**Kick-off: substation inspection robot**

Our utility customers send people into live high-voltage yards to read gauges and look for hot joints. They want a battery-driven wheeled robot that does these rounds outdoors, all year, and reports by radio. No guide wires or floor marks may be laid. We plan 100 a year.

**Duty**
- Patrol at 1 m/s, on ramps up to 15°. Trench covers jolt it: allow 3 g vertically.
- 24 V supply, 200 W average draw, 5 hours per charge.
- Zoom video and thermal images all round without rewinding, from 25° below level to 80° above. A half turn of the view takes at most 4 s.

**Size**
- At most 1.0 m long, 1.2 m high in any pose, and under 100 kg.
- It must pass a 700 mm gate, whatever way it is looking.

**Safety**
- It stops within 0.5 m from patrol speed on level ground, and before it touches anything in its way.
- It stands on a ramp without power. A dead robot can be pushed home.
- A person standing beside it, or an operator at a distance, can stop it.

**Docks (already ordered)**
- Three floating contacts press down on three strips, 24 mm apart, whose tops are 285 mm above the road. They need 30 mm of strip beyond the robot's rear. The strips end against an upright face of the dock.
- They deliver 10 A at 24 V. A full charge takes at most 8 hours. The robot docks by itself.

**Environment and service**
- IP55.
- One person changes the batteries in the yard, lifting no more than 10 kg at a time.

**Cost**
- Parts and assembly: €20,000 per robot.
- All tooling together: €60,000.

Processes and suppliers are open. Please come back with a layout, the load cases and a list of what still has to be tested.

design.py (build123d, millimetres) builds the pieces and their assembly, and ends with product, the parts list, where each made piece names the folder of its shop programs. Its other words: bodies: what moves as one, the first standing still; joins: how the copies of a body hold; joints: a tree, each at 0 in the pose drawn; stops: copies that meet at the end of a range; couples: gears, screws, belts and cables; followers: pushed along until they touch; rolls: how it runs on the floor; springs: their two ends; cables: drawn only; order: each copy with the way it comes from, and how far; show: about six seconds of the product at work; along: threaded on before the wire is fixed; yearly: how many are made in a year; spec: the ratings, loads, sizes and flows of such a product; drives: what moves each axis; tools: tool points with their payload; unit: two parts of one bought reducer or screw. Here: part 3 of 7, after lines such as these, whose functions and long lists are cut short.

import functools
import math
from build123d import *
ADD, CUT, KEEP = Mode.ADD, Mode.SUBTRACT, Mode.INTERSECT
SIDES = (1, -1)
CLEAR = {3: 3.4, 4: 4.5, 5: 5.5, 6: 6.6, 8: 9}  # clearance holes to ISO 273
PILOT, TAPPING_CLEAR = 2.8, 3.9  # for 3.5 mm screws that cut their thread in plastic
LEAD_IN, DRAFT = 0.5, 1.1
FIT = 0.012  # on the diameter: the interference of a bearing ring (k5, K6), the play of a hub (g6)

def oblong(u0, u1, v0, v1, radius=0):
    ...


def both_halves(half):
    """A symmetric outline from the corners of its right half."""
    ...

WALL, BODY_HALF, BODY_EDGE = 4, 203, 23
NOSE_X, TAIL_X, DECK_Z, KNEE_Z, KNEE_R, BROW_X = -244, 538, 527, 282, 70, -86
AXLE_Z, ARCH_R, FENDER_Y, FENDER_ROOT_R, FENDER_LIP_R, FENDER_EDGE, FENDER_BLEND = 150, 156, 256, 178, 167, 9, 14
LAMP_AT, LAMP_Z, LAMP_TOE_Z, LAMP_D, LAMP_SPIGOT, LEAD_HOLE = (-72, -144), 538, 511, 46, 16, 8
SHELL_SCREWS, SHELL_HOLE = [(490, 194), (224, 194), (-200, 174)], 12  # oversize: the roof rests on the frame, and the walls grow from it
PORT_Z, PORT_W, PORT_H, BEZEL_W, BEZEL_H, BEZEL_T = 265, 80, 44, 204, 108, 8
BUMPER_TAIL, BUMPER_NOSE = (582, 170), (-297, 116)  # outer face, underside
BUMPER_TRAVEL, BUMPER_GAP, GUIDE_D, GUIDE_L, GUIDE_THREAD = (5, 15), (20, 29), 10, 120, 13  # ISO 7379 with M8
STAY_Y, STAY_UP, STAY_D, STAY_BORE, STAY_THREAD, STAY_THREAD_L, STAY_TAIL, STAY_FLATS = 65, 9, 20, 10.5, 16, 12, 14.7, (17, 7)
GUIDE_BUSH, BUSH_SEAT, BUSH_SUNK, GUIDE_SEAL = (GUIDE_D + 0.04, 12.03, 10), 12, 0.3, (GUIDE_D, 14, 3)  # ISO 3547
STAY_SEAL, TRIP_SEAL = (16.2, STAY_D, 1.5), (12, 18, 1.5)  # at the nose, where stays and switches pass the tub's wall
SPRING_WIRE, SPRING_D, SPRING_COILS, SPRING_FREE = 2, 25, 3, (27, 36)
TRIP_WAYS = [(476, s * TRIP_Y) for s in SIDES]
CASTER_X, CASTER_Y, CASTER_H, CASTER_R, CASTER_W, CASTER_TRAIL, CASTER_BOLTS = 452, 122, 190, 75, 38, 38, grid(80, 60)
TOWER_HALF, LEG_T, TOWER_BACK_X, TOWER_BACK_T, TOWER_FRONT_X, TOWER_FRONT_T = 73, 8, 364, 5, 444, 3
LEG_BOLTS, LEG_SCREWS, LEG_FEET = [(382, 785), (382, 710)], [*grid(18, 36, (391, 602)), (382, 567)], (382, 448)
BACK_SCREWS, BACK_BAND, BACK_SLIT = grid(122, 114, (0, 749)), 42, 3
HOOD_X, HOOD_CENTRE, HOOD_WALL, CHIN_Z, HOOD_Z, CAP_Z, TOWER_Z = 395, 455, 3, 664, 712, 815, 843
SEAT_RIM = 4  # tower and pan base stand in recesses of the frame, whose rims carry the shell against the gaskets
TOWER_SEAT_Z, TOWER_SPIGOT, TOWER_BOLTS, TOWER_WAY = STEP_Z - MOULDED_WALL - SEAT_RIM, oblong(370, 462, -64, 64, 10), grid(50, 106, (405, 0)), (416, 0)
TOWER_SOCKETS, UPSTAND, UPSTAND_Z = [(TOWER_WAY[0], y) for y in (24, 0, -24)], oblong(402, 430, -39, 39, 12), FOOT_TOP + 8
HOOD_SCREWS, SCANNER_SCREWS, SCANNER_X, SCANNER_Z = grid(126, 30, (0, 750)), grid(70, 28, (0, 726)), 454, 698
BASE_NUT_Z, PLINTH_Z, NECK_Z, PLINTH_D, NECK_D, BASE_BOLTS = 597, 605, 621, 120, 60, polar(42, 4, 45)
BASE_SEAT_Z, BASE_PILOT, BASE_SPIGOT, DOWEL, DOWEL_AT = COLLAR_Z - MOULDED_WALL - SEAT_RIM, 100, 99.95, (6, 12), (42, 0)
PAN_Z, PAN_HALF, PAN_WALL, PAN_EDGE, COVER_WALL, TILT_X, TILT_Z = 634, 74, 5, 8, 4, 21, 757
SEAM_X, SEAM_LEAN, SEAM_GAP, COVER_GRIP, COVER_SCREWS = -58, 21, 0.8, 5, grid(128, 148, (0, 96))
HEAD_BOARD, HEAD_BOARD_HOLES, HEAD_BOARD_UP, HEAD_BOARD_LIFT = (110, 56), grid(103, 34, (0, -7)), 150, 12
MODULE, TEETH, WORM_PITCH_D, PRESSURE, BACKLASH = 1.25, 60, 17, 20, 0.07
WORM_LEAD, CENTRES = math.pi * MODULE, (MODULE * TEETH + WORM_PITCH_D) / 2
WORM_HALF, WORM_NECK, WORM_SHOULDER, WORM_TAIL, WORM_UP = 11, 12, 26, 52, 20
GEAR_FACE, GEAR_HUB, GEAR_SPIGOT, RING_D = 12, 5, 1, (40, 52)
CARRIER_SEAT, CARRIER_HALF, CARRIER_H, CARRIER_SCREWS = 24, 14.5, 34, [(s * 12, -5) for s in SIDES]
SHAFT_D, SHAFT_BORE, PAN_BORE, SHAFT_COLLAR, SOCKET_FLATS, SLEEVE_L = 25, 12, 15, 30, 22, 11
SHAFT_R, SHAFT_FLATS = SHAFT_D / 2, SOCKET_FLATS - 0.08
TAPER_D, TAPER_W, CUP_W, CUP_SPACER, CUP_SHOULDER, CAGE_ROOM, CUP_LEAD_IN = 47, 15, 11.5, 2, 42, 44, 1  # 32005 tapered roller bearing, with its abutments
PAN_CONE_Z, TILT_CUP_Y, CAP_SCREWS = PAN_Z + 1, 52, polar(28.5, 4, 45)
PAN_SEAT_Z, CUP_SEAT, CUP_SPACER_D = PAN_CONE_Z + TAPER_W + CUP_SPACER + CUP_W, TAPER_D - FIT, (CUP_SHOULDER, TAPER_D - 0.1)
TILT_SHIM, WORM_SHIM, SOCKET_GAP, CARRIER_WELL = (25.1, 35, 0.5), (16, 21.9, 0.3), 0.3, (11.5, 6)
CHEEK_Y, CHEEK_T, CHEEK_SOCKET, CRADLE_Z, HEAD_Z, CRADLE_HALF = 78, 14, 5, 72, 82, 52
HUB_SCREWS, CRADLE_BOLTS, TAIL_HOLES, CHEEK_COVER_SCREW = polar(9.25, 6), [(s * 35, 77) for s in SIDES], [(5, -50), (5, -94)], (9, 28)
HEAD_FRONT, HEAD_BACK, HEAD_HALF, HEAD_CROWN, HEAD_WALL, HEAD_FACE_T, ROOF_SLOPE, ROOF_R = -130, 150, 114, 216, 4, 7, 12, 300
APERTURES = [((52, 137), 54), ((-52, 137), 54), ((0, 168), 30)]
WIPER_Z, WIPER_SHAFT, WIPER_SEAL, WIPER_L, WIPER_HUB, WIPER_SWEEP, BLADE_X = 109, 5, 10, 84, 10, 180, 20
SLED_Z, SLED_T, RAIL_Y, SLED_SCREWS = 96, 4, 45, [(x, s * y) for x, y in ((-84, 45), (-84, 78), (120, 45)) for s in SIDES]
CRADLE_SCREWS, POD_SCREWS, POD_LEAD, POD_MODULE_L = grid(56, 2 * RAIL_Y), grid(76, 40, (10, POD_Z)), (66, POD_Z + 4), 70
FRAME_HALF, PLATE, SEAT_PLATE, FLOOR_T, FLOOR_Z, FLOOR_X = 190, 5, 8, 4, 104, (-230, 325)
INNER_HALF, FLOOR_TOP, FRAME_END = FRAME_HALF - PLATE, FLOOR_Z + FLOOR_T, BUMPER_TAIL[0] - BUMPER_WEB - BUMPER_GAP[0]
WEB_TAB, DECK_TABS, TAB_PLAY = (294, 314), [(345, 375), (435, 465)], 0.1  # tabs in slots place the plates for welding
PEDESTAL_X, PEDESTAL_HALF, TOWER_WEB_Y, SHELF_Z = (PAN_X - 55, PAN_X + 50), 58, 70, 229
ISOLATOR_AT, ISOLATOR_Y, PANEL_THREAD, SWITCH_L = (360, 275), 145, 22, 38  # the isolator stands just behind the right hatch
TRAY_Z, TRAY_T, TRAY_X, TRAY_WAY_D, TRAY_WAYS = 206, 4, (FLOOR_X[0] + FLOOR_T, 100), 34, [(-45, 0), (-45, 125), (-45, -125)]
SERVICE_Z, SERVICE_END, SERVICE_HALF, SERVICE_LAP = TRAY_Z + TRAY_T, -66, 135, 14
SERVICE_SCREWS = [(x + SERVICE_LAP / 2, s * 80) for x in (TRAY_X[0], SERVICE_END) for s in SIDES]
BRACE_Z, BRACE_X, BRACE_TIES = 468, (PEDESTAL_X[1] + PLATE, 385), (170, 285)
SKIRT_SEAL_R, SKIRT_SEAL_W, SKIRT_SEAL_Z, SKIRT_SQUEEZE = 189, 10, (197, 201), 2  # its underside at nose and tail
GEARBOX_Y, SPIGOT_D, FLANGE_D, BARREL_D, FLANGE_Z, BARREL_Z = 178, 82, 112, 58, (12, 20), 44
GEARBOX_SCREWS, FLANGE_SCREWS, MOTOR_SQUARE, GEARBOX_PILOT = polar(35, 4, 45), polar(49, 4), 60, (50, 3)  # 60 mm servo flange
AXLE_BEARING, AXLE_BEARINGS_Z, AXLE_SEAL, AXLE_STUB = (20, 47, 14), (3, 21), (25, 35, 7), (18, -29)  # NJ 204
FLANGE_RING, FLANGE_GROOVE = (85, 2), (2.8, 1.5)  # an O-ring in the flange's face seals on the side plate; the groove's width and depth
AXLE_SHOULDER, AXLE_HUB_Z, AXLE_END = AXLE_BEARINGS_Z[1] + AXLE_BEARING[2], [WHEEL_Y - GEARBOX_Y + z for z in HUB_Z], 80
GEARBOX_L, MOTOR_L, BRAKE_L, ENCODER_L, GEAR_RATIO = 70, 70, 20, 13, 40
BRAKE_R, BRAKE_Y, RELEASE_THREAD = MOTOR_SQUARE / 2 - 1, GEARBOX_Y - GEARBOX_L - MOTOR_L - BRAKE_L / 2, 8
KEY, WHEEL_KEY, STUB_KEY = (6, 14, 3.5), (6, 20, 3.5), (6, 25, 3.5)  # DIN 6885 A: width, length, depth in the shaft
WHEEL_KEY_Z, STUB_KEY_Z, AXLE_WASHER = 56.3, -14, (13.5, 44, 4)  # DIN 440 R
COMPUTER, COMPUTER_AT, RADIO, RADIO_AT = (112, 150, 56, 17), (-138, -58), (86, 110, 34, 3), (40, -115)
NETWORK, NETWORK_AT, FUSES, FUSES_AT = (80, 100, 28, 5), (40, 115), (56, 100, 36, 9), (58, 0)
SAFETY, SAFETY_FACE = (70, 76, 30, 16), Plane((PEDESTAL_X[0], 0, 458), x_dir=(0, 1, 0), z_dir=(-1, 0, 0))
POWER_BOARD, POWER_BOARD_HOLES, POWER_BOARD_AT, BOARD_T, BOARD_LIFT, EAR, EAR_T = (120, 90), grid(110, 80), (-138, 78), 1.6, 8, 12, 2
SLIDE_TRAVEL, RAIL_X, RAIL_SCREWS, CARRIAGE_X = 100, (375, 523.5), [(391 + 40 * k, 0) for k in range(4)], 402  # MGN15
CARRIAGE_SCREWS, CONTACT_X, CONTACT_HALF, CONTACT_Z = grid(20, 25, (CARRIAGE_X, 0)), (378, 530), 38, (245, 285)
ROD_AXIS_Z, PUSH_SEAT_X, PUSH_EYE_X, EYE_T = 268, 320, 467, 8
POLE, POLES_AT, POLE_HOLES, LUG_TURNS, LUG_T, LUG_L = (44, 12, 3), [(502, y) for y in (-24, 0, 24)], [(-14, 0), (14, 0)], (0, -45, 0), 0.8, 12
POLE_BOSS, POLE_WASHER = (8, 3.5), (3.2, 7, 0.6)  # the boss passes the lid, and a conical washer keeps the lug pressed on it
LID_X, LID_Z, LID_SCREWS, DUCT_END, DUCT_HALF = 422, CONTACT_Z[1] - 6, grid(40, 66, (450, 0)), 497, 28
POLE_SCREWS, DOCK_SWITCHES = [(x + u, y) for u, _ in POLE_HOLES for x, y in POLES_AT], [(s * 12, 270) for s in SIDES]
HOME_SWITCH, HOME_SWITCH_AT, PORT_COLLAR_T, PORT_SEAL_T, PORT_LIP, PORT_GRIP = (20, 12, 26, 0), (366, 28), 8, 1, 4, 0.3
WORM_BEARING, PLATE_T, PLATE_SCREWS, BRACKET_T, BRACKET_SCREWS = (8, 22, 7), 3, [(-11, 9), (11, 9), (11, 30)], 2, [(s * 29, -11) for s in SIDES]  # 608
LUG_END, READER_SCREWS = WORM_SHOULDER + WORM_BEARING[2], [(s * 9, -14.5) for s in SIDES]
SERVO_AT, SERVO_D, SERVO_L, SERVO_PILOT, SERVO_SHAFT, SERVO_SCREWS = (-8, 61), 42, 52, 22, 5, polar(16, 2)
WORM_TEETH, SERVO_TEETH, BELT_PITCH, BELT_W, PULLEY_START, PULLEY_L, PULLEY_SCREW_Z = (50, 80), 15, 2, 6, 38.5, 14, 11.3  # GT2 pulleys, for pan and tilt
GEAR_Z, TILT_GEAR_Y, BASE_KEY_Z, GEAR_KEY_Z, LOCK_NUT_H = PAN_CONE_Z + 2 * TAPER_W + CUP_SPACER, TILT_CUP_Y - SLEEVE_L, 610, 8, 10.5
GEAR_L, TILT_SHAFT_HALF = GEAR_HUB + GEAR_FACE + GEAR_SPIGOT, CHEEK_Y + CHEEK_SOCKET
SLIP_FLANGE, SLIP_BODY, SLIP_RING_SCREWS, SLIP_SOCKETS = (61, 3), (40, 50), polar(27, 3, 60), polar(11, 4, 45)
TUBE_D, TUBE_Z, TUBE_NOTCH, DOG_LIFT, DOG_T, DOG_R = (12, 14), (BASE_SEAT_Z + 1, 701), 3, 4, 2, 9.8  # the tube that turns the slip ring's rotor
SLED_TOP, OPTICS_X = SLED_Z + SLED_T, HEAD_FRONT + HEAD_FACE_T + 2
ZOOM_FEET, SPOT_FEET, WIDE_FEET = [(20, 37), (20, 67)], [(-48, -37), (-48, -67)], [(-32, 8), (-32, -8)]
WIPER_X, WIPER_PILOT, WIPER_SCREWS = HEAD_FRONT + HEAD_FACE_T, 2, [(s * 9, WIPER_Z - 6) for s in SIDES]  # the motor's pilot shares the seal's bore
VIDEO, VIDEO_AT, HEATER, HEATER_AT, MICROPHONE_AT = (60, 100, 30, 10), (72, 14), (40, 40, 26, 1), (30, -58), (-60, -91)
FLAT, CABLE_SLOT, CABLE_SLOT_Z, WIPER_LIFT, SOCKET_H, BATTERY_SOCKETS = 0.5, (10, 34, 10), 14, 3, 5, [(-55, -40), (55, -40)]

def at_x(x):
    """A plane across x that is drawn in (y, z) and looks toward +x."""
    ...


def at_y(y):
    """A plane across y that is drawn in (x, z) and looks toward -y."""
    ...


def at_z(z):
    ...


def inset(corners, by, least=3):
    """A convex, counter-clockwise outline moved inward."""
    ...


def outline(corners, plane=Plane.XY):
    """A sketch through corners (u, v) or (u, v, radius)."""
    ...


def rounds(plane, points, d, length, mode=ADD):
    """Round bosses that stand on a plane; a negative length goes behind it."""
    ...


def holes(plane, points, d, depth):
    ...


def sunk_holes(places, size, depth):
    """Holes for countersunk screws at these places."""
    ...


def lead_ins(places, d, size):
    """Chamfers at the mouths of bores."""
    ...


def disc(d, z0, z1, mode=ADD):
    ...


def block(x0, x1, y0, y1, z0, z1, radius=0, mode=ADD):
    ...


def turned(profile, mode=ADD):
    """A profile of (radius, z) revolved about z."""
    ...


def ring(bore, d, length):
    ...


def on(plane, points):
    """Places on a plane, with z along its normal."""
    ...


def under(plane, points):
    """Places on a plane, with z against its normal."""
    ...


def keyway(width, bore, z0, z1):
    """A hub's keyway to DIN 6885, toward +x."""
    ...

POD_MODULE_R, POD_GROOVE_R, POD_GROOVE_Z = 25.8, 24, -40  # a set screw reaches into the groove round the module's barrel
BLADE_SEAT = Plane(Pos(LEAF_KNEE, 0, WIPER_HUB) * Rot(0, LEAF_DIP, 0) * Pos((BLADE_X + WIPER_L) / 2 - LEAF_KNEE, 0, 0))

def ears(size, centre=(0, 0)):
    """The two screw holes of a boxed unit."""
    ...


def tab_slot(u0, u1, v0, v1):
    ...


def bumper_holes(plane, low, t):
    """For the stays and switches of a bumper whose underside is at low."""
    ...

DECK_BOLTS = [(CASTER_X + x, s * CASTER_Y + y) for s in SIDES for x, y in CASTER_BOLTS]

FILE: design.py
def make_caster_deck():
    with BuildPart() as deck:
        block(FLOOR_X[1] - 12, FRAME_END - PLATE, -INNER_HALF, INNER_HALF, 0, PLATE)
        for tab in DECK_TABS:
            block(*tab, -FRAME_HALF, FRAME_HALF, 0, PLATE)
            for y in (TOWER_WEB_Y, -TOWER_WEB_Y - PLATE):
                tab_slot(*tab, y, y + PLATE)
        holes(Plane.XY, [(SHELL_SCREWS[0][0], s * INNER_HALF) for s in SIDES], 10, PLATE)  # room for a tap, then closed with sealant
        holes(Plane.XY, DECK_BOLTS, CLEAR[8], PLATE)
        holes(Plane.XY, TRIP_WAYS, LEAD_HOLE, PLATE)
        tab_slot(*DECK_TABS[0], ISOLATOR_Y - PLATE, ISOLATOR_Y)
    return deck.part


def make_isolator_bracket():
    (x, z), low = ISOLATOR_AT, CASTER_H + PLATE
    with BuildPart() as bracket:
        extrude(outline([(x - 38, low), (x + 38, low), (x + 28, z + 30, 8), (x - 28, z + 30, 8)]), PLATE)
        block(*DECK_TABS[0], CASTER_H, low, 0, PLATE)
        holes(Plane.XY, [ISOLATOR_AT], PANEL_THREAD + 0.5, PLATE)
    return bracket.part


def make_tail_plate():
    with BuildPart() as plate:
        block(-INNER_HALF, INNER_HALF, BUMPER_TAIL[1] - 7, SHELF_Z - PLATE, 0, PLATE, 2)
        bumper_holes(Plane.XY, BUMPER_TAIL[1], PLATE)
    return plate.part


def make_pedestal_web():
    with BuildPart() as web:
        extrude(outline(both_halves([(INNER_HALF, 288), (INNER_HALF, 320, 10), (PEDESTAL_HALF, 500, 40), (PEDESTAL_HALF, BASE_SEAT_Z - SEAT_PLATE)])), PLATE)
        extrude(outline(both_halves([(140, 322, 12), (75, 415, 16)])), PLATE, mode=CUT)
        block(-FRAME_HALF, FRAME_HALF, *WEB_TAB, 0, PLATE)
        holes(Plane.XY, ears(SAFETY, (0, SAFETY_FACE.origin.Z)), 4, PLATE)  # used in the web at the drive end only
    return web.part


def make_pedestal_top():
    with BuildPart() as top:
        block(-64, 64, -64, 64, 0, SEAT_PLATE + SEAT_RIM, 8)
        disc(BASE_PILOT, SEAT_PLATE, SEAT_PLATE + SEAT_RIM, CUT)
        disc(SLIP_FLANGE[0] + 3, 0, SEAT_PLATE, CUT)
        holes(Plane.XY, BASE_BOLTS, 8, SEAT_PLATE)
        holes(Plane.XY, [DOWEL_AT], DOWEL[0], SEAT_PLATE)
    return top.part


def make_tower_web():
    low, high = CASTER_H + PLATE, TOWER_SEAT_Z - SEAT_PLATE
    with BuildPart() as web:
        extrude(outline([(325, low), (505, low), (505, 330, 30), (470, high), (362, high), (325, 330, 30)]), PLATE)
        for tab in DECK_TABS:
            block(*tab, CASTER_H, low, 0, PLATE)
        extrude(outline([(352, 300, 14), (480, 300, 14), (448, 450, 14), (384, 450, 14)]), PLATE, mode=CUT)
    return web.part


TOWER_RECESS = inset(TOWER_SPIGOT, -0.2)


def make_tower_seat():
    with BuildPart() as seat:
        block(356, 476, -TOWER_WEB_Y - 12, TOWER_WEB_Y + 12, 0, SEAT_PLATE + SEAT_RIM, 8)
        extrude(outline(TOWER_RECESS, at_z(SEAT_PLATE)), SEAT_RIM, mode=CUT)
        extrude(outline(inset(UPSTAND, 2)), SEAT_PLATE, mode=CUT)
        holes(Plane.XY, TOWER_BOLTS, 6, SEAT_PLATE)
    return seat.part


def make_slide_shelf():
    with BuildPart() as shelf:
        block(PUSH_SEAT_X - 12, CONTACT_X[1], -TOWER_WEB_Y, TOWER_WEB_Y, 0, PLATE, 3)
        holes(Plane.XY, RAIL_SCREWS, 3, PLATE)
        holes(Plane.XY, [(PUSH_SEAT_X, 0), *ears(HOME_SWITCH, HOME_SWITCH_AT)], 4, PLATE)
    return shelf.part


UNIT_SCREWS = [*ears(COMPUTER, COMPUTER_AT), *ears(RADIO, RADIO_AT), *ears(NETWORK, NETWORK_AT), *ears(FUSES, FUSES_AT)]
BOARD_SCREWS = [(POWER_BOARD_AT[0] + x, POWER_BOARD_AT[1] + y) for x, y in POWER_BOARD_HOLES]


def make_electronics_tray():
    with BuildPart() as tray:
        block(*TRAY_X, -INNER_HALF, INNER_HALF, 0, TRAY_T)
        block(TRAY_X[0] + SERVICE_LAP, SERVICE_END, SERVICE_LAP - SERVICE_HALF, SERVICE_HALF - SERVICE_LAP, 0, TRAY_T, 3, CUT)
        holes(Plane.XY, UNIT_SCREWS[2:] + SERVICE_SCREWS, 4, TRAY_T)
        holes(Plane.XY, TRAY_WAYS, TRAY_WAY_D, TRAY_T)
        for s in SIDES:  # the brakes' release levers swing here
            block(-5, 5, s * BRAKE_Y - 15, s * BRAKE_Y + 15, 0, TRAY_T, 4, CUT)
    return tray.part


def make_service_plate():
    """It lifts out through the end hatch with computer and power board, and bares the wheel drivers."""
    with BuildPart() as plate:
        block(TRAY_X[0] + 1, SERVICE_END, -SERVICE_HALF, SERVICE_HALF, 0, TRAY_T, 5)
        for x, y in SERVICE_SCREWS[2:]:
            block(x - SERVICE_LAP, x + SERVICE_LAP / 2, y - 12, y + 12, 0, TRAY_T, 5)
        holes(Plane.XY, SERVICE_SCREWS, CLEAR[4], TRAY_T)
        holes(Plane.XY, UNIT_SCREWS[:2], 4, TRAY_T)
        holes(Plane.XY, BOARD_SCREWS, 3, TRAY_T)
    return plate.part


def make_tower_brace():
    """It stiffens pedestal and tower against each other; the harness is tied under it, clear of the battery's way out."""
    with BuildPart() as brace:
        block(*BRACE_X, -TOWER_WEB_Y, TOWER_WEB_Y, 0, PLATE)
        holes(Plane.XY, [(x, y) for x in BRACE_TIES for y in (-44, -22, 30)], 8, PLATE)
    return brace.part


def make_skirt_seal():
    """It runs round the frame's tub and over the wheel arches."""
    plan = oblong(NOSE_X, TAIL_X, -BODY_HALF, BODY_HALF, BODY_EDGE)
    with BuildPart() as seal:
        with BuildSketch(Plane.XZ) as side:
            with Locations((0, AXLE_Z)):
                Circle(SKIRT_SEAL_R + SKIRT_SEAL_W)
            for end, z in zip((NOSE_X, TAIL_X), SKIRT_SEAL_Z):
                with Locations((end / 2, z)):
                    Rectangle(abs(end), 2 * z, align=(Align.CENTER, Align.MAX), mode=CUT)
                    Rectangle(abs(end), SKIRT_SEAL_W, align=(Align.CENTER, Align.MIN))
            with Locations((0, AXLE_Z)):
                Circle(SKIRT_SEAL_R, mode=CUT)
        extrude(side.sketch, BODY_HALF, both=True)
        extrude(outline(inset(plan, WALL - SKIRT_SQUEEZE)), DECK_Z, mode=KEEP)
        block(FLOOR_X[0], FRAME_END, -FRAME_HALF, FRAME_HALF, 0, DECK_Z, mode=CUT)
    return seal.part


def bare_board(size, screws_at):
    with BuildPart() as board:
        block(-size[0] / 2, size[0] / 2, -size[1] / 2, size[1] / 2, 0, BOARD_T)
        holes(Plane.XY, screws_at, 3.2, BOARD_T)
    return board.part


def make_power_board():
    return bare_board(POWER_BOARD, POWER_BOARD_HOLES)


def make_head_board():
    return bare_board(HEAD_BOARD, HEAD_BOARD_HOLES)


def stay_ends(k):
    """A stay's outer end, its shoulder and its inner end; z = 0 on the frame."""
    return BUMPER_GAP[k] - BUMPER_TRAVEL[k], k * STAY_SEAL[2], BUMPER_GAP[k] - GUIDE_L


def stay_profiles(k):
    """Head, shank, outer bore and inner bore, each from its own end of the stay."""
    (top, seat, end), seal, bush = stay_ends(k), GUIDE_SEAL[2] + BUSH_SUNK, GUIDE_BUSH[2]
    head = [(STAY_D / 2 - LEAD_IN, top), (STAY_D / 2, top - LEAD_IN), (STAY_D / 2, seat)]
    shank = [(STAY_TAIL / 2, end), (STAY_TAIL / 2, -STAY_THREAD_L - 1), (STAY_THREAD / 2, -STAY_THREAD_L), (STAY_THREAD / 2, seat)]
    mouth = [(GUIDE_SEAL[1] / 2 + BUSH_SUNK, top), (GUIDE_SEAL[1] / 2, top - BUSH_SUNK), (GUIDE_SEAL[1] / 2, top - seal)]
    nest = [(BUSH_SEAT / 2 + BUSH_SUNK, 0), (BUSH_SEAT / 2, BUSH_SUNK), (BUSH_SEAT / 2, BUSH_SUNK + bush), (STAY_BORE / 2, BUSH_SUNK + bush)]
    return head, shank, mouth + [(r, top - seal - deep) for r, deep in nest], [(r, end + deep) for r, deep in nest]


def stay_relief(k):
    seat = stay_ends(k)[1]
    return STAY_THREAD - 1.5, seat - 2, seat


def stay(k):
    (head, shank, outer, inner), (flats, length), top = stay_profiles(k), STAY_FLATS, stay_ends(k)[0]
    with BuildPart() as part:
        turned(head + shank[::-1] + inner + outer[::-1])
        relief(*stay_relief(k))
        for s in SIDES:
            block(-STAY_D, STAY_D, s * flats / 2, s * STAY_D, top - length, top, mode=CUT)
    return part.part


def make_tail_stay():
    return stay(0)


def make_nose_stay():
    return stay(1)


def make_bumper_spring():
    return ring(SPRING_D - 2 * SPRING_WIRE, SPRING_D, BUMPER_GAP[0])


def make_nose_spring():
    return ring(SPRING_D - 2 * SPRING_WIRE, SPRING_D, BUMPER_GAP[1])


def make_scanner_bracket():
    back = TOWER_BACK_X + TOWER_BACK_T
    with BuildPart() as bracket:
        extrude(outline(oblong(-TOWER_HALF, TOWER_HALF, CHIN_Z + 8, CAP_Z - 0.3), at_x(back)), HOOD_X - back)
        extrude(outline(oblong(-50, 50, CHIN_Z + 18, CAP_Z - 10, 8), at_x(back)), HOOD_X - 6 - back, mode=CUT)
        holes(at_x(HOOD_X), SCANNER_SCREWS, 6.2, -6)  # oversize, to level the scanner
        holes(at_x(HOOD_X), HOOD_SCREWS, TAPPING_CLEAR, -4)
        holes(at_x(back), HOOD_SCREWS, 8, HOOD_X - 4 - back)
        holes(at_x(back), BACK_SCREWS, 5, 10)
        for s in SIDES:
            holes(at_y(s * TOWER_HALF), LEG_BOLTS, 6, s * 13)
    return bracket.part


# ---------------------------------------------------------------- drive units


def tight(r, *heights):
    """A stretch of a shaft's profile on which a bearing is pressed."""
    return [(r + FIT / 2, z) for z in heights]


def easy(r, *heights):
    """A stretch of a shaft's profile over which a hub slides."""
    return [(r - FIT / 2, z) for z in heights]


def key_outline(key, z, plane):
    with BuildSketch(plane) as slot:
        with Locations((0, z)):
            SlotOverall(key[1], key[0], rotation=90)
    return slot.sketch


def key_seat(key, d, z):
    extrude(key_outline(key, z, at_x(d / 2 - key[2])), key[2] + 1, mode=CUT)


def parallel_key(key):
    with BuildPart() as part:
        extrude(key_outline(key, 0, at_x(-key[2])), key[0])
    return part.part


AXLE_SEAT_R = (AXLE_BEARING[1] - FIT) / 2
HOUSING_INBOARD = [(SPIGOT_D / 2 - 1, 0), (SPIGOT_D / 2, 1), (SPIGOT_D / 2, FLANGE_Z[0]), (FLANGE_D / 2, FLANGE_Z[0])]
HOUSING_OUTBOARD = [(BARREL_D / 2 - 1, BARREL_Z), (BARREL_D / 2, BARREL_Z - 1), (BARREL_D / 2, FLANGE_Z[1]),
                    (FLANGE_D / 2 - 1, FLANGE_Z[1]), (FLANGE_D / 2, FLANGE_Z[1] - 1)]
HOUSING_BORE = [(GEARBOX_PILOT[0] / 2 + LEAD_IN, 0), (GEARBOX_PILOT[0] / 2, LEAD_IN),
                (GEARBOX_PILOT[0] / 2, GEARBOX_PILOT[1] + 0.3), (AXLE_SEAT_R + LEAD_IN, GEARBOX_PILOT[1] + 0.3),
                (AXLE_SEAT_R, GEARBOX_PILOT[1] + 0.8), (AXLE_SEAT_R, AXLE_SHOULDER), (AXLE_SEAL[1] / 2, AXLE_SHOULDER), (AXLE_SEAL[1] / 2, BARREL_Z)]

def make_bearing_housing():
    middle, (width, deep) = sum(FLANGE_RING) / 2, FLANGE_GROOVE
    with BuildPart() as housing:
        turned(HOUSING_INBOARD + HOUSING_OUTBOARD[::-1] + HOUSING_BORE[::-1])
        turned(oblong(middle - width / 2, middle + width / 2, FLANGE_Z[0], FLANGE_Z[0] + deep), CUT)
        holes(Plane.XY, GEARBOX_SCREWS, CLEAR[5], FLANGE_Z[1])
        holes(Plane.XY, FLANGE_SCREWS, CLEAR[5], FLANGE_Z[1])
    return housing.part


AXLE_R, COLLAR_R, STUB_R, AXLE_COLLAR_Z = AXLE_BEARING[0] / 2, 13, (AXLE_STUB[0] - FIT) / 2, AXLE_BEARINGS_Z[0] + AXLE_BEARING[2]
AXLE_INBOARD = [(STUB_R - LEAD_IN, AXLE_STUB[1]), (STUB_R, AXLE_STUB[1] + LEAD_IN), (STUB_R, 1),
                (AXLE_R - LEAD_IN, 1), *tight(AXLE_R, 1 + LEAD_IN, AXLE_COLLAR_Z), (COLLAR_R, AXLE_COLLAR_Z)]
AXLE_OUTBOARD = [(5.3, AXLE_END), (6, AXLE_END - 0.7), (6, AXLE_HUB_Z[1] - 1), (AXLE_R - LEAD_IN, AXLE_HUB_Z[1] - 1),
                 *easy(AXLE_R, AXLE_HUB_Z[1] - 1 - LEAD_IN, AXLE_SHOULDER + 1), *tight(AXLE_R, AXLE_SHOULDER, AXLE_BEARINGS_Z[1]), (COLLAR_R, AXLE_BEARINGS_Z[1])]
AXLE_RELIEF = (10.5, AXLE_HUB_Z[1] - 1, AXLE_HUB_Z[1] + 2)


def relief(d, z0, z1):
    """The groove in which a thread runs out."""
    turned(oblong(d / 2, d / 2 + 2, z0, z1), CUT)


def make_axle():
    with BuildPart() as axle:
        turned([(0, AXLE_STUB[1]), *AXLE_INBOARD, *AXLE_OUTBOARD[::-1], (0, AXLE_END)])
        relief(*AXLE_RELIEF)
        key_seat(WHEEL_KEY, 2 * AXLE_R, WHEEL_KEY_Z)
        key_seat(STUB_KEY, AXLE_STUB[0], STUB_KEY_Z)
    return axle.part


def sleeve_profile(bore, d):
    return [(d / 2 - LEAD_IN, SLEEVE_L), (d / 2, SLEEVE_L - 1), (d / 2, 0), (bore / 2 + 0.02, 0), (bore / 2 + 0.02, SLEEVE_L)]


def sleeve(bore, d):
    with BuildPart() as part:
        turned(sleeve_profile(bore, d))
    return part.part


def make_seal_sleeve():
    return sleeve(2 * AXLE_R, AXLE_SEAL[0])


def motor_square(z0, z1):
    block(-MOTOR_SQUARE / 2, MOTOR_SQUARE / 2, -MOTOR_SQUARE / 2, MOTOR_SQUARE / 2, z0, z1, 7)


def make_gearbox_case():
    with BuildPart() as case:
        motor_square(-14, 0)
        disc(MOTOR_SQUARE - 1, 16 - GEARBOX_L, -14)
        motor_square(-GEARBOX_L, 16 - GEARBOX_L)
        disc(GEARBOX_PILOT[0] - 0.04, 0, GEARBOX_PILOT[1] - 0.1)
        disc(41, 1 - GEARBOX_L, -1, CUT)
        disc(30, -1, GEARBOX_PILOT[1], CUT)
        disc(41, 2, GEARBOX_PILOT[1], CUT)
        disc(14, -GEARBOX_L, 0, CUT)
        holes(Plane.XY, GEARBOX_SCREWS, 5, -12)
    return case.part


def make_gearbox_output():
    with BuildPart() as output:
        disc(40.9, 1.1 - GEARBOX_L, -1.1)
        disc(29.9, -2, 1)
        disc(AXLE_STUB[0], AXLE_STUB[1] - 2, 1, CUT)
        keyway(STUB_KEY[0], AXLE_STUB[0], AXLE_STUB[1] - 2, 1)
    return output.part


def make_wheel_stator():
    with BuildPart() as stator:
        motor_square(-GEARBOX_L - MOTOR_L, -GEARBOX_L)
        block(-39, -29, -8, 8, -GEARBOX_L - 44, -GEARBOX_L - 24)  # socket
        disc(32.6, 6 - GEARBOX_L - MOTOR_L, -GEARBOX_L - 10, CUT)
        disc(11.1, -GEARBOX_L - MOTOR_L, -GEARBOX_L, CUT)
    return stator.part


def make_wheel_rotor():
    with BuildPart() as rotor:
        disc(11, -GEARBOX_L - MOTOR_L - BRAKE_L - 6, 0.6 - GEARBOX_L)
        disc(32, 6.1 - GEARBOX_L - MOTOR_L, -GEARBOX_L - 10.1)
    return rotor.part


def make_wheel_brake():
    with BuildPart() as brake:
        add(ring(11.1, 2 * BRAKE_R, BRAKE_L))
        for s in SIDES:  # the release lever goes in on the side that lies up
            holes(at_y(s * BRAKE_R), [(0, BRAKE_L / 2)], 5, s * (RELEASE_THREAD + 1))
    return brake.part


def make_release_lever():
    return lathed([(2.5, -RELEASE_THREAD), (2.5, 0), (3.5, 0), (3.5, 52), (7, 54), (7, 70, 5)])


def make_wheel_encoder():
    with BuildPart() as encoder:
        disc(48, 0, ENCODER_L)
        block(-32, -20, -7, 7, 1, ENCODER_L - 1)  # socket
        disc(11.1, 6, ENCODER_L, CUT)
    return encoder.part


# ---------------------------------------------------------------- worm sets

WORM_TIP_R, WORM_ROOT_R, JOURNAL_R = WORM_PITCH_D / 2 + MODULE, WORM_PITCH_D / 2 - 1.25 * MODULE, (WORM_BEARING[0] + FIT / 2) / 2
WORM_ROOT_GAP = WORM_LEAD / 2 - 2.5 * MODULE * math.tan(math.radians(PRESSURE))


def worm_half(end):
    return [(JOURNAL_R - LEAD_IN, end), (JOURNAL_R, end - LEAD_IN), (JOURNAL_R, WORM_SHOULDER),
            (WORM_NECK / 2, WORM_SHOULDER), (WORM_NECK / 2, WORM_HALF), (WORM_TIP_R, WORM_HALF)]


def make_worm():
    over = WORM_TIP_R + 0.3
    mouth = WORM_ROOT_GAP + 2 * (over - WORM_ROOT_R) * math.tan(math.radians(PRESSURE))
    gap = outline([(WORM_ROOT_R, -WORM_ROOT_GAP / 2), (over, -mouth / 2), (over, mouth / 2), (WORM_ROOT_R, WORM_ROOT_GAP / 2)], Plane.XZ)
    with BuildPart() as groove:
        with BuildLine() as path:
            Helix(WORM_LEAD, WORM_LEAD, WORM_PITCH_D / 2)
        sweep(gap, path.line, is_frenet=True)
    with BuildPart() as worm:
        turned([(0, LUG_END), *worm_half(LUG_END), *[(r, -z) for r, z in worm_half(WORM_TAIL)[::-1]], (0, -WORM_TAIL)])
        for k in range(-4, 4):
            add(Pos(0, 0, k * WORM_LEAD) * groove.part, mode=CUT)
        block(JOURNAL_R - FLAT, JOURNAL_R, -4, 4, -WORM_TAIL, 6 - WORM_TAIL, mode=CUT)  # for the pulley's set screw
    return worm.part


GEAR_R, GEAR_RIM_R = MODULE * TEETH / 2, 39.5
GEAR_BOSS = [(SHAFT_R + LEAD_IN, 0), (18, 0), (18, GEAR_HUB), (RING_D[0] / 2 - 0.03, GEAR_HUB), (RING_D[0] / 2 - 0.03, GEAR_L),
             (SHAFT_R + LEAD_IN, GEAR_L), (SHAFT_R, GEAR_L - LEAD_IN), (SHAFT_R, LEAD_IN)]


def flank_turn(radius, h, side):
    """The angle from the middle of a tooth gap to the flank that the worm generates, h off the wheel's middle plane."""
    lean, rise, u = math.tan(math.radians(PRESSURE)), WORM_LEAD / 2 / math.pi, CENTRES - radius
    for _ in range(40):
        r = math.hypot(u, h)
        thread_at = side * (WORM_LEAD / 4 + BACKLASH / 2 - (r - WORM_PITCH_D / 2) * lean) + rise * math.atan2(h, u)
        contact_at = (u - WORM_PITCH_D / 2) / (side * lean * u / r + rise * h / r**2)
        u += (math.hypot(CENTRES - u, contact_at) - radius) / 2
    return math.atan2(contact_at, CENTRES - u) + (thread_at - contact_at) / GEAR_R


def gear_outline(h):
    """The worm wheel's teeth, h off its middle plane; root and tip wrap round the worm."""
    root, tip = (CENTRES - math.sqrt((WORM_PITCH_D / 2 + k * MODULE) ** 2 - h**2) for k in (1.25, -1))
    radii = (root, (root + min(tip, GEAR_RIM_R)) / 2, min(tip, GEAR_RIM_R))
    gap = {side: [Vector(r, 0).rotate(Axis.Z, math.degrees(flank_turn(r, h, side))) for r in radii] for side in SIDES}

    def flank(k, side):
        return [p.rotate(Axis.Z, 360 * (k + 0.5) / TEETH) for p in gap[side]]

    with BuildSketch(at_z(GEAR_HUB + GEAR_FACE / 2 + h)) as teeth:
        with BuildLine():
            for k in range(TEETH):
                rising, falling = flank(k, 1), flank(k + 1, -1)[::-1]
                ThreePointArc(*rising)
                Line(rising[2], falling[0])
                ThreePointArc(*falling)
                Line(falling[2], flank(k + 1, 1)[0])
        make_face()
    return teeth.sketch


def make_worm_wheel():
    with BuildPart() as wheel:
        loft([gear_outline(GEAR_FACE * k / 6) for k in range(-3, 4)])
        disc(SHAFT_COLLAR, 0, GEAR_L, CUT)
        turned(GEAR_BOSS)
        keyway(KEY[0], SHAFT_D, 0, GEAR_L)
    return wheel.part


def make_worm_carrier():
    with BuildPart() as carrier:
        block(-LUG_END, LUG_END + 2, -CARRIER_HALF, CARRIER_HALF, 0, CARRIER_H)
        block(1 - WORM_SHOULDER, WORM_SHOULDER - 1, -CARRIER_HALF, CARRIER_HALF, 8, CARRIER_H, mode=CUT)
        holes(at_x(-LUG_END), [(0, WORM_UP)], WORM_BEARING[1] - FIT, 2 * LUG_END + WORM_SHIM[2])
        holes(at_x(LUG_END), [(0, WORM_UP)], 17, 2)
        lead_ins(under(at_x(-LUG_END), [(0, WORM_UP)]), WORM_BEARING[1] - FIT, LEAD_IN)
        holes(at_x(-LUG_END), PLATE_SCREWS, 3, 8)
        holes(at_z(CARRIER_H), BRACKET_SCREWS, 3, -5)
        holes(Plane.XY, CARRIER_SCREWS, 5, 8)
    return carrier.part


def make_motor_plate():
    v, w = SERVO_AT
    with BuildPart() as plate:
        extrude(outline([(-CARRIER_HALF - 2, 3, 3), (CARRIER_HALF + 1.5, 3, 3), (CARRIER_HALF + 1.5, w + 20, 20),
                         (v - 21.5, w + 20, 20), (v - 21.5, w - 14, 8), (-CARRIER_HALF - 2, 34, 8)]), PLATE_T)
        holes(Plane.XY, [(0, WORM_UP)], 17, PLATE_T)
        holes(Plane.XY, PLATE_SCREWS, CLEAR[3], PLATE_T)
        with BuildSketch():  # slots, to tension the belt
            with Locations(SERVO_AT):
                SlotCenterToCenter(2, SERVO_PILOT + 0.3, rotation=90)
                with Locations(*SERVO_SCREWS):
                    SlotCenterToCenter(2, CLEAR[3], rotation=90)
        extrude(amount=PLATE_T, mode=CUT)
    return plate.part


def make_encoder_bracket():
    with BuildPart() as bracket:
        block(0.3 - LUG_END, LUG_END + 2, -19.5, 10, 0, BRACKET_T, 2)
        holes(Plane.XY, BRACKET_SCREWS + READER_SCREWS, CLEAR[3], BRACKET_T)
    return bracket.part


def make_encoder_reader():
    with BuildPart() as reader:
        block(-13, 13, -19.5, -10, -7, 0)
        holes(Plane.XY, READER_SCREWS, 3, -6)
    return reader.part


def make_servo_stator():
    with BuildPart() as stator:
        disc(SERVO_D, 0, SERVO_L - 8)
        disc(SERVO_D - 8, SERVO_L - 8, SERVO_L)  # encoder
        disc(SERVO_PILOT, -2, 0)
        disc(24.6, 6, SERVO_L - 12, CUT)
        disc(SERVO_SHAFT + 0.1, -2, SERVO_L - 4, CUT)
        holes(Plane.XY, SERVO_SCREWS, 3, 6.5)
    return stator.part


def make_servo_rotor():
    end = LUG_END - PULLEY_START - PULLEY_L
    with BuildPart() as rotor:
        disc(SERVO_SHAFT, end, SERVO_L - 5)
        disc(24, 6.1, SERVO_L - 12.1)
        block(SERVO_SHAFT / 2 - FLAT, 3, -3, 3, end, -8, mode=CUT)
    return rotor.part


def pulley_r(teeth):
    return teeth * BELT_PITCH / math.pi / 2 - 0.254


def pulley(teeth, bore):
    r, hub = pulley_r(teeth), bore / 2 + 4
    with BuildPart() as part:
        turned([(bore / 2, 0), (r + 2, 0), (r + 2, 0.8), (r, 0.8), (r, 7.8), (r + 2, 7.8), (r + 2, 8.6), (hub, 8.6), (hub, PULLEY_L), (bore / 2, PULLEY_L)])
        holes(at_x(0), [(0, PULLEY_SCREW_Z)], 3, hub)
    return part.part


def timing_belt(teeth):
    big, small = pulley_r(teeth), pulley_r(SERVO_TEETH)
    a, b = Vector(0, WORM_UP), Vector(SERVO_AT)
    along = (b - a).normalized()
    left, right = (along.rotate(Axis.Z, s * math.degrees(math.acos((big - small) / (b - a).length))) for s in SIDES)
    with BuildPart() as belt:
        with BuildSketch():
            for t, mode in ((0.75, ADD), (0, CUT)):
                with BuildLine():
                    ThreePointArc(a + left * (big + t), a - along * (big + t), a + right * (big + t))
                    Line(a + right * (big + t), b + right * (small + t))
                    ThreePointArc(b + right * (small + t), b + along * (small + t), b + left * (small + t))
                    Line(b + left * (small + t), a + left * (big + t))
                make_face(mode=mode)
        extrude(amount=BELT_W, dir=(0, 0, 1))
    return belt.part


PAN_SHAFT_Z = (BASE_NUT_Z - LOCK_NUT_H - 1, GEAR_Z + GEAR_L + LOCK_NUT_H + 1)
PAN_JOURNAL_Z = PAN_CONE_Z + TAPER_W  # the lower cone is pressed on up to here; the upper one slides, so that the lock nut sets the preload
PAN_SHAFT_ENDS = [[(SHAFT_R - 1, PAN_SHAFT_Z[0]), *easy(SHAFT_R, PAN_SHAFT_Z[0] + 1, NECK_Z), (SHAFT_COLLAR / 2 - 0.8, NECK_Z), (SHAFT_COLLAR / 2, NECK_Z + 2.5)],
                  [(SHAFT_R - 1, PAN_SHAFT_Z[1]), *easy(SHAFT_R, PAN_SHAFT_Z[1] - 1, PAN_JOURNAL_Z + 1),
                   *tight(SHAFT_R, PAN_JOURNAL_Z, PAN_CONE_Z), (SHAFT_COLLAR / 2, PAN_CONE_Z)]]
PAN_RELIEFS = [(22.7, BASE_NUT_Z, BASE_NUT_Z + 2.5), (22.7, GEAR_Z + GEAR_L - 2.5, GEAR_Z + GEAR_L)]  # behind M25 x 1.5, for GUK nuts


def make_pan_shaft():
    with BuildPart() as shaft:
        turned([(PAN_BORE / 2, PAN_SHAFT_Z[0]), *PAN_SHAFT_ENDS[0], *PAN_SHAFT_ENDS[1][::-1], (PAN_BORE / 2, PAN_SHAFT_Z[1])])
        for groove, z in zip(PAN_RELIEFS, (BASE_KEY_Z, GEAR_Z + GEAR_KEY_Z)):
            relief(*groove)
            key_seat(KEY, SHAFT_D, z)
    return shaft.part


TILT_COLLAR_Z = (GEAR_L - TILT_GEAR_Y, GEAR_L - TILT_GEAR_Y + 5)
# Worm wheel and right cone slide on, and the cheek clamps them against the collar; the left cone is pressed on.
TILT_SHAFT_ENDS = [[(SHAFT_R - LEAD_IN, -s * TILT_SHAFT_HALF), *fit(SHAFT_R, s * (LEAD_IN - TILT_SHAFT_HALF), seat), (SHAFT_COLLAR / 2, seat)]
                   for s, fit, seat in zip(SIDES, (easy, tight), TILT_COLLAR_Z)]


def make_tilt_shaft():
    with BuildPart() as shaft:
        turned([(SHAFT_BORE / 2, -TILT_SHAFT_HALF), *TILT_SHAFT_ENDS[0], *TILT_SHAFT_ENDS[1][::-1], (SHAFT_BORE / 2, TILT_SHAFT_HALF)])
        key_seat(KEY, SHAFT_D, GEAR_KEY_Z - TILT_GEAR_Y)
        key_seat(CABLE_SLOT, SHAFT_D, CABLE_SLOT_Z)
        for s in SIDES:
            holes(at_z(s * TILT_SHAFT_HALF), HUB_SCREWS, 3, -s * 8)
            for t in SIDES:  # flats that drive the cheeks
                block(-8, 8, t * SHAFT_FLATS / 2, t * SHAFT_D, *sorted((s * (CHEEK_Y - 0.5), s * TILT_SHAFT_HALF)), mode=CUT)
    return shaft.part


def make_tilt_sleeve():
    return sleeve(SHAFT_D, SHAFT_COLLAR)


def make_cup_spacer():
    return ring(*CUP_SPACER_D, CUP_SPACER)


CAP_FACE = PAN_Z - SEAM_GAP  # the spigot clamps the cups, and a gasket fills the gap
CAP_T, CAP_SPIGOT, PAN_SEAL, TILT_SEAL = 9, PAN_CONE_Z - CAP_FACE + TAPER_W - CUP_W, (SHAFT_COLLAR, 40, 7), (SHAFT_COLLAR, TAPER_D, 5)
CAP_OUTSIDE = [(TAPER_D / 2 - 0.4, CAP_SPIGOT), (TAPER_D / 2 - 0.02, CAP_SPIGOT - 0.4), (TAPER_D / 2 - 0.02, 0), (33, 0), (33, -CAP_T)]
CAP_BORE = [(CAGE_ROOM / 2, CAP_SPIGOT), (CAGE_ROOM / 2, 0), (PAN_SEAL[1] / 2, -1), (PAN_SEAL[1] / 2, 1.2 - CAP_T), (PAN_SEAL[1] / 2 + LEAD_IN, -CAP_T)]


def make_pan_bearing_cap():
    with BuildPart() as cap:
        turned(CAP_OUTSIDE + CAP_BORE[::-1])
        sunk_holes(under(at_z(-CAP_T), CAP_SCREWS), 3, CAP_T)
    return cap.part


def make_cap_gasket():
    with BuildPart() as gasket:
        add(ring(TAPER_D + 0.4, 2 * CAP_OUTSIDE[-1][0], 1))
        holes(Plane.XY, CAP_SCREWS, CLEAR[3], 1)
    return gasket.part


def make_bearing_cone():
    with BuildPart() as cone:
        turned([(SHAFT_R, 0), (19, 0), (21.1, 2), (21.1, TAPER_W - CUP_W), (18.5, TAPER_W), (SHAFT_R, TAPER_W)])
    return cone.part


def make_bearing_cup():
    with BuildPart() as cup:
        turned([(21.15, TAPER_W - CUP_W), (TAPER_D / 2, TAPER_W - CUP_W), (TAPER_D / 2, TAPER_W), (18.55, TAPER_W)])
    return cup.part


def lock_nut(bore, d, height):
    with BuildPart() as part:
        turned([(bore / 2, 0), (d / 2 - 1, 0), (d / 2, 1), (d / 2, 0.6 * height), (d / 2 - 2.2, 0.6 * height), (d / 2 - 2.2, height, 1), (bore / 2, height)])
        with PolarLocations(d / 2, 4):
            Box(3.6, round(d / 7), 3 * height, mode=CUT)
    return part.part


def make_slip_ring():
    with BuildPart() as stator:
        disc(SLIP_FLANGE[0], -SLIP_FLANGE[1], 0)
        disc(SLIP_BODY[0], -SLIP_BODY[1], 0)
        rounds(at_z(-SLIP_BODY[1]), SLIP_SOCKETS, 12, -SOCKET_H)
        disc(20.1, 8 - SLIP_BODY[1], -SLIP_FLANGE[1], CUT)
        disc(TUBE_D[1] + 0.1, -SLIP_FLANGE[1], 0, CUT)
        holes(Plane.XY, SLIP_RING_SCREWS, CLEAR[3], -SLIP_FLANGE[1])
    return stator.part


def make_slip_ring_rotor():
    shoulder, lug = TUBE_Z[0] - BASE_SEAT_Z, TUBE_NOTCH / 2 - 0.05
    with BuildPart() as rotor:
        block(0, TUBE_D[1] / 2 - 0.2, -lug, lug, 0, shoulder + TUBE_NOTCH - 0.2)
        disc(20, 8.1 - SLIP_BODY[1], -SLIP_FLANGE[1] - 0.1)
        disc(TUBE_D[1], -SLIP_FLANGE[1] - 1, shoulder)
        disc(TUBE_D[0] - 0.1, shoulder, 10)
    return rotor.part


TUBE_NOTCHES = [oblong(-TUBE_NOTCH / 2, TUBE_NOTCH / 2, z - TUBE_NOTCH - 1, z + TUBE_NOTCH + 1, 1) for z in TUBE_Z]


def make_drive_tube():
    """It turns with the pan body inside the standing shaft, and sheathes the leads."""
    with BuildPart() as tube:
        disc(TUBE_D[1], *TUBE_Z)
        disc(TUBE_D[0], *TUBE_Z, CUT)
        for notch in TUBE_NOTCHES:
            extrude(outline(notch, at_x(0)), TUBE_D[1], mode=CUT)
    return tube.part


def make_drive_dog():
    """It reaches from the pan encoder's bracket over the shaft's end, into the tube's notch."""
    (half, foot), knee, tooth = READER_SCREWS[0], -CENTRES / 2, TUBE_NOTCH / 2 - 0.1
    with BuildPart() as dog:
        block(-half - 4, half + 4, knee - 4, foot + 5, 0, DOG_T, 3)
        block(-half, half, knee - 4, knee, 0, DOG_LIFT)
        block(-half, half, -CENTRES, knee, DOG_LIFT, DOG_LIFT + DOG_T)
        rounds(at_z(DOG_LIFT), [(0, -CENTRES)], 2 * DOG_R, DOG_T)
        holes(at_z(DOG_LIFT), [(0, -CENTRES)], TUBE_D[1] + 0.4, DOG_T)
        block(-tooth, tooth, 1 - CENTRES - DOG_R, -CENTRES - TUBE_D[0] / 2, DOG_LIFT, DOG_LIFT + DOG_T)
        holes(Plane.XY, READER_SCREWS, CLEAR[3], DOG_LIFT + DOG_T)
    return dog.part


# ---------------------------------------------------------------- inside the head

CRADLE_FRONT, TRANSIT_LOCK = at_x(2 - CRADLE_HALF), [(0, (CRADLE_Z + HEAD_Z) / 2)]  # a tapped hole for the strap that holds the head in transit


def make_cradle():
    with BuildPart() as cradle:
        block(2 - CRADLE_HALF, CRADLE_HALF - 2, -CHEEK_Y, CHEEK_Y, CRADLE_Z, HEAD_Z)
        sunk_holes(under(at_z(CRADLE_Z), CRADLE_SCREWS), 5, HEAD_Z - CRADLE_Z)
        for s in SIDES:
            holes(at_y(s * CHEEK_Y), CRADLE_BOLTS, 5, s * 13)
        holes(CRADLE_FRONT, TRANSIT_LOCK, 5, 13)
    return cradle.part


SLED_FEET = ZOOM_FEET + SPOT_FEET + WIDE_FEET
SLED_EARS = ears(VIDEO, VIDEO_AT) + ears(HEATER, HEATER_AT)


def make_camera_sled():
    with BuildPart() as sled:
        block(-116, 128, -85, 85, 0, SLED_T, 6)
        block(-18, 28, -28, 22, 0, SLED_T, 8, CUT)
        block(WIPER_X, -57, -16, 16, 0, SLED_T, 3, CUT)  # clear of the wiper motor
        holes(Plane.XY, SLED_SCREWS + SLED_EARS, 4, SLED_T)
        holes(Plane.XY, SLED_FEET, 3, SLED_T)
    return sled.part


def foot_plate(feet, x0):
    """The base by which a module is screwed to the sled."""
    (x, y0), (_, y1) = sorted(feet)
    block(x0, x + 5, y0 - 5, y1 + 5, SLED_TOP, SLED_TOP + EAR_T)
    holes(at_z(SLED_TOP), feet, CLEAR[3], EAR_T)


def lens(aperture, d, length):
    rounds(at_x(OPTICS_X), [aperture], d, length)
    for k in (1, 2, 3):
        holes(at_x(OPTICS_X), [aperture], d - 5 * k, 1.5 * k)


def make_zoom_camera():
    (y, z), _ = APERTURES[0]
    with BuildPart() as camera:
        foot_plate(ZOOM_FEET, -76)
        block(-76, 10, y - 15, y + 15, SLED_TOP, z)
        extrude(outline(oblong(y - 26, y + 26, z - 29, z + 29, 4), at_x(-100)), 110)
        lens((y, z), 50, 24)
    return camera.part


def make_spot_lamp():
    (y, z), _ = APERTURES[1]
    with BuildPart() as lamp:
        foot_plate(SPOT_FEET, -78)
        block(-78, -58, y - 10, y + 10, SLED_TOP, z)
        rounds(at_x(-100), [(y, z)], 34, 42)
        lens((y, z), 52, 24)
        for k in range(5):  # fins
            rounds(at_x(-92 + 7 * k), [(y, z)], 52, 2)
    return lamp.part


def make_wide_camera():
    (y, z), _ = APERTURES[2]
    with BuildPart() as camera:
        foot_plate(WIDE_FEET, -52)
        block(-52, -40, -10, 10, SLED_TOP, z)
        lens((y, z), 26, -40 - OPTICS_X)
    return camera.part


def make_wiper_motor():
    with BuildPart() as motor:
        block(WIPER_X, -60, -13, 13, WIPER_Z - 10, WIPER_Z + 13, 1)
        rounds(at_x(WIPER_X), [(0, WIPER_Z)], WIPER_SEAL - 0.03, -WIPER_PILOT)
        holes(at_x(WIPER_X - WIPER_PILOT), [(0, WIPER_Z)], WIPER_SHAFT + 0.1, 20)
        holes(at_x(WIPER_X), WIPER_SCREWS, 3, 8)
    return motor.part


def make_wiper_shaft():
    with BuildPart() as shaft:
        disc(WIPER_SHAFT, HEAD_FRONT - OPTICS_X - WIPER_LIFT - 15.9, 10)
        block(-3, FLAT - WIPER_SHAFT / 2, -3, 3, 1, 10, mode=CUT)
    return shaft.part


def make_wiper_blade():
    with BuildPart() as blade:
        extrude(outline(both_halves([(0.4, -WIPER_LIFT - 0.05), (1, 0), (2.5, 1), (2.5, 2)]), at_x(BLADE_X)), WIPER_L - BLADE_X)
    return blade.part


def make_blade_holder():
    with BuildPart() as holder:
        block(BLADE_X, WIPER_L, -3, 3, 2, 6)
        extrude(outline(oblong(-5, 5, -3, 3), BLADE_SEAT), -3)
        holes(BLADE_SEAT, [(0, 0)], 3, -4.8)
    return holder.part


def make_pod_module():
    with BuildPart() as module:
        groove = [(POD_MODULE_R, -2.1), (POD_GROOVE_R, -2.1), (POD_GROOVE_R, 2.1), (POD_MODULE_R, 2.1)]
        turned([(0, -POD_MODULE_L), (POD_MODULE_R, -POD_MODULE_L), *[(r, POD_GROOVE_Z + z) for r, z in groove],
                (POD_MODULE_R, 4.8), (22, 4.8), (16, -3), (0, 0)])
    return module.part


def puck(d, height):
    with BuildPart() as part:
        disc(d, 0, height)
    return part.part


# ---------------------------------------------------------------- charging slide


def make_slide_rail():
    with BuildPart() as rail:
        extrude(outline(both_halves([(7.5, 0), (7.5, 5.5), (6, 7), (7.5, 8.5), (7.5, 10)]), at_x(RAIL_X[0])), RAIL_X[1] - RAIL_X[0])
        holes(Plane.XY, RAIL_SCREWS, 3.5, 10)
        holes(at_z(10), RAIL_SCREWS, 6, -4.5)
    return rail.part


def make_slide_carriage():
    with BuildPart() as carriage:
        block(CARRIAGE_X - 21, CARRIAGE_X + 21, -16, 16, 4, 16)
        extrude(outline(both_halves([(7.55, 0), (7.55, 5.5), (6.05, 7), (7.55, 8.5), (7.55, 10.05)]), at_x(RAIL_X[0])), 60, mode=CUT)
        holes(at_z(16), CARRIAGE_SCREWS, 3, -5)
    return carriage.part


def make_contact_carrier():
    low = CONTACT_Z[0]
    with BuildPart() as carrier:
        block(*CONTACT_X, -CONTACT_HALF, CONTACT_HALF, low, LID_Z, 4)
        block(CONTACT_X[0] - 10, DUCT_END, -DUCT_HALF, DUCT_HALF, ROD_AXIS_Z - EYE_T / 2, LID_Z, 5, CUT)  # duct for push rod, lugs and leads
        block(CONTACT_X[0] - 10, PUSH_EYE_X - 9, -20, 20, low + 8, LID_Z, 6, CUT)
        holes(at_z(LID_Z), POLE_SCREWS[3:] + LID_SCREWS, 3, -11)
        holes(at_z(low), CARRIAGE_SCREWS, CLEAR[3], 8)
        holes(at_z(ROD_AXIS_Z - EYE_T / 2), [(PUSH_EYE_X, 0)], 4, -14)
        holes(at_x(CONTACT_X[1]), DOCK_SWITCHES, 7, DUCT_END - CONTACT_X[1])
        holes(at_x(CONTACT_X[1]), DOCK_SWITCHES, 8, -22)
    return carrier.part


def make_contact_lid():
    """It carries the poles, and closes the duct as far as the carrier passes the port seal."""
    high = CONTACT_Z[1]
    with BuildPart() as lid:
        extrude(outline([(LID_X, -CONTACT_HALF), (CONTACT_X[1], -CONTACT_HALF, 4), (CONTACT_X[1], CONTACT_HALF, 4), (LID_X, CONTACT_HALF)], at_z(LID_Z)), high - LID_Z)
        for x, y in POLES_AT:
            block(x - POLE[0] / 2 - 0.2, x + POLE[0] / 2 + 0.2, y - POLE[1] / 2 - 0.2, y + POLE[1] / 2 + 0.2, high - POLE[2], high, 5.2, CUT)
        holes(at_z(LID_Z), POLE_SCREWS[:3], POLE_BOSS[0] + 0.5, high - LID_Z)
        holes(at_z(LID_Z), POLE_SCREWS[3:], CLEAR[3], high - LID_Z)
        sunk_holes(on(at_z(high), LID_SCREWS), 3, high - LID_Z)
    return lid.part


def port_frame(gap, t):
    """A frame round the carrier, this far from it."""
    low, high = CONTACT_Z
    with BuildPart() as frame:
        block(-PORT_W / 2 - 12, PORT_W / 2 + 12, SHELF_Z, PORT_Z + PORT_H / 2 + 12, 0, t, 3)
        block(-CONTACT_HALF - gap, CONTACT_HALF + gap, low - gap, high + gap, 0, t, mode=CUT)
    return frame.part


def make_port_collar():
    return port_frame(PORT_LIP, PORT_COLLAR_T)


def make_port_seal():
    """A thin lip that wipes carrier and lid, and closes the port over the whole stroke."""
    return port_frame(-PORT_GRIP, PORT_SEAL_T)


def make_ring_lug():
    with BuildPart() as lug:
        block(-7, 3.5, -3.5, 3.5, -LUG_T, 0, 3)
        rounds(at_x(-LUG_L), [(0, -2.6)], 5, 7)
        disc(3.2, -LUG_T, 0, CUT)
    return lug.part


def make_charging_pole():
    with BuildPart() as pole:
        block(-POLE[0] / 2, POLE[0] / 2, -POLE[1] / 2, POLE[1] / 2, 0, POLE[2], 5)
        rounds(Plane.XY, POLE_HOLES[:1], POLE_BOSS[0], -POLE_BOSS[1])
        sunk_holes(on(at_z(POLE[2]), POLE_HOLES), 3, POLE[2] + POLE_BOSS[1])
    return pole.part


def make_push_rod_seat():
    return ring(CLEAR[4], 20, ROD_AXIS_Z - EYE_T / 2 - SHELF_Z)
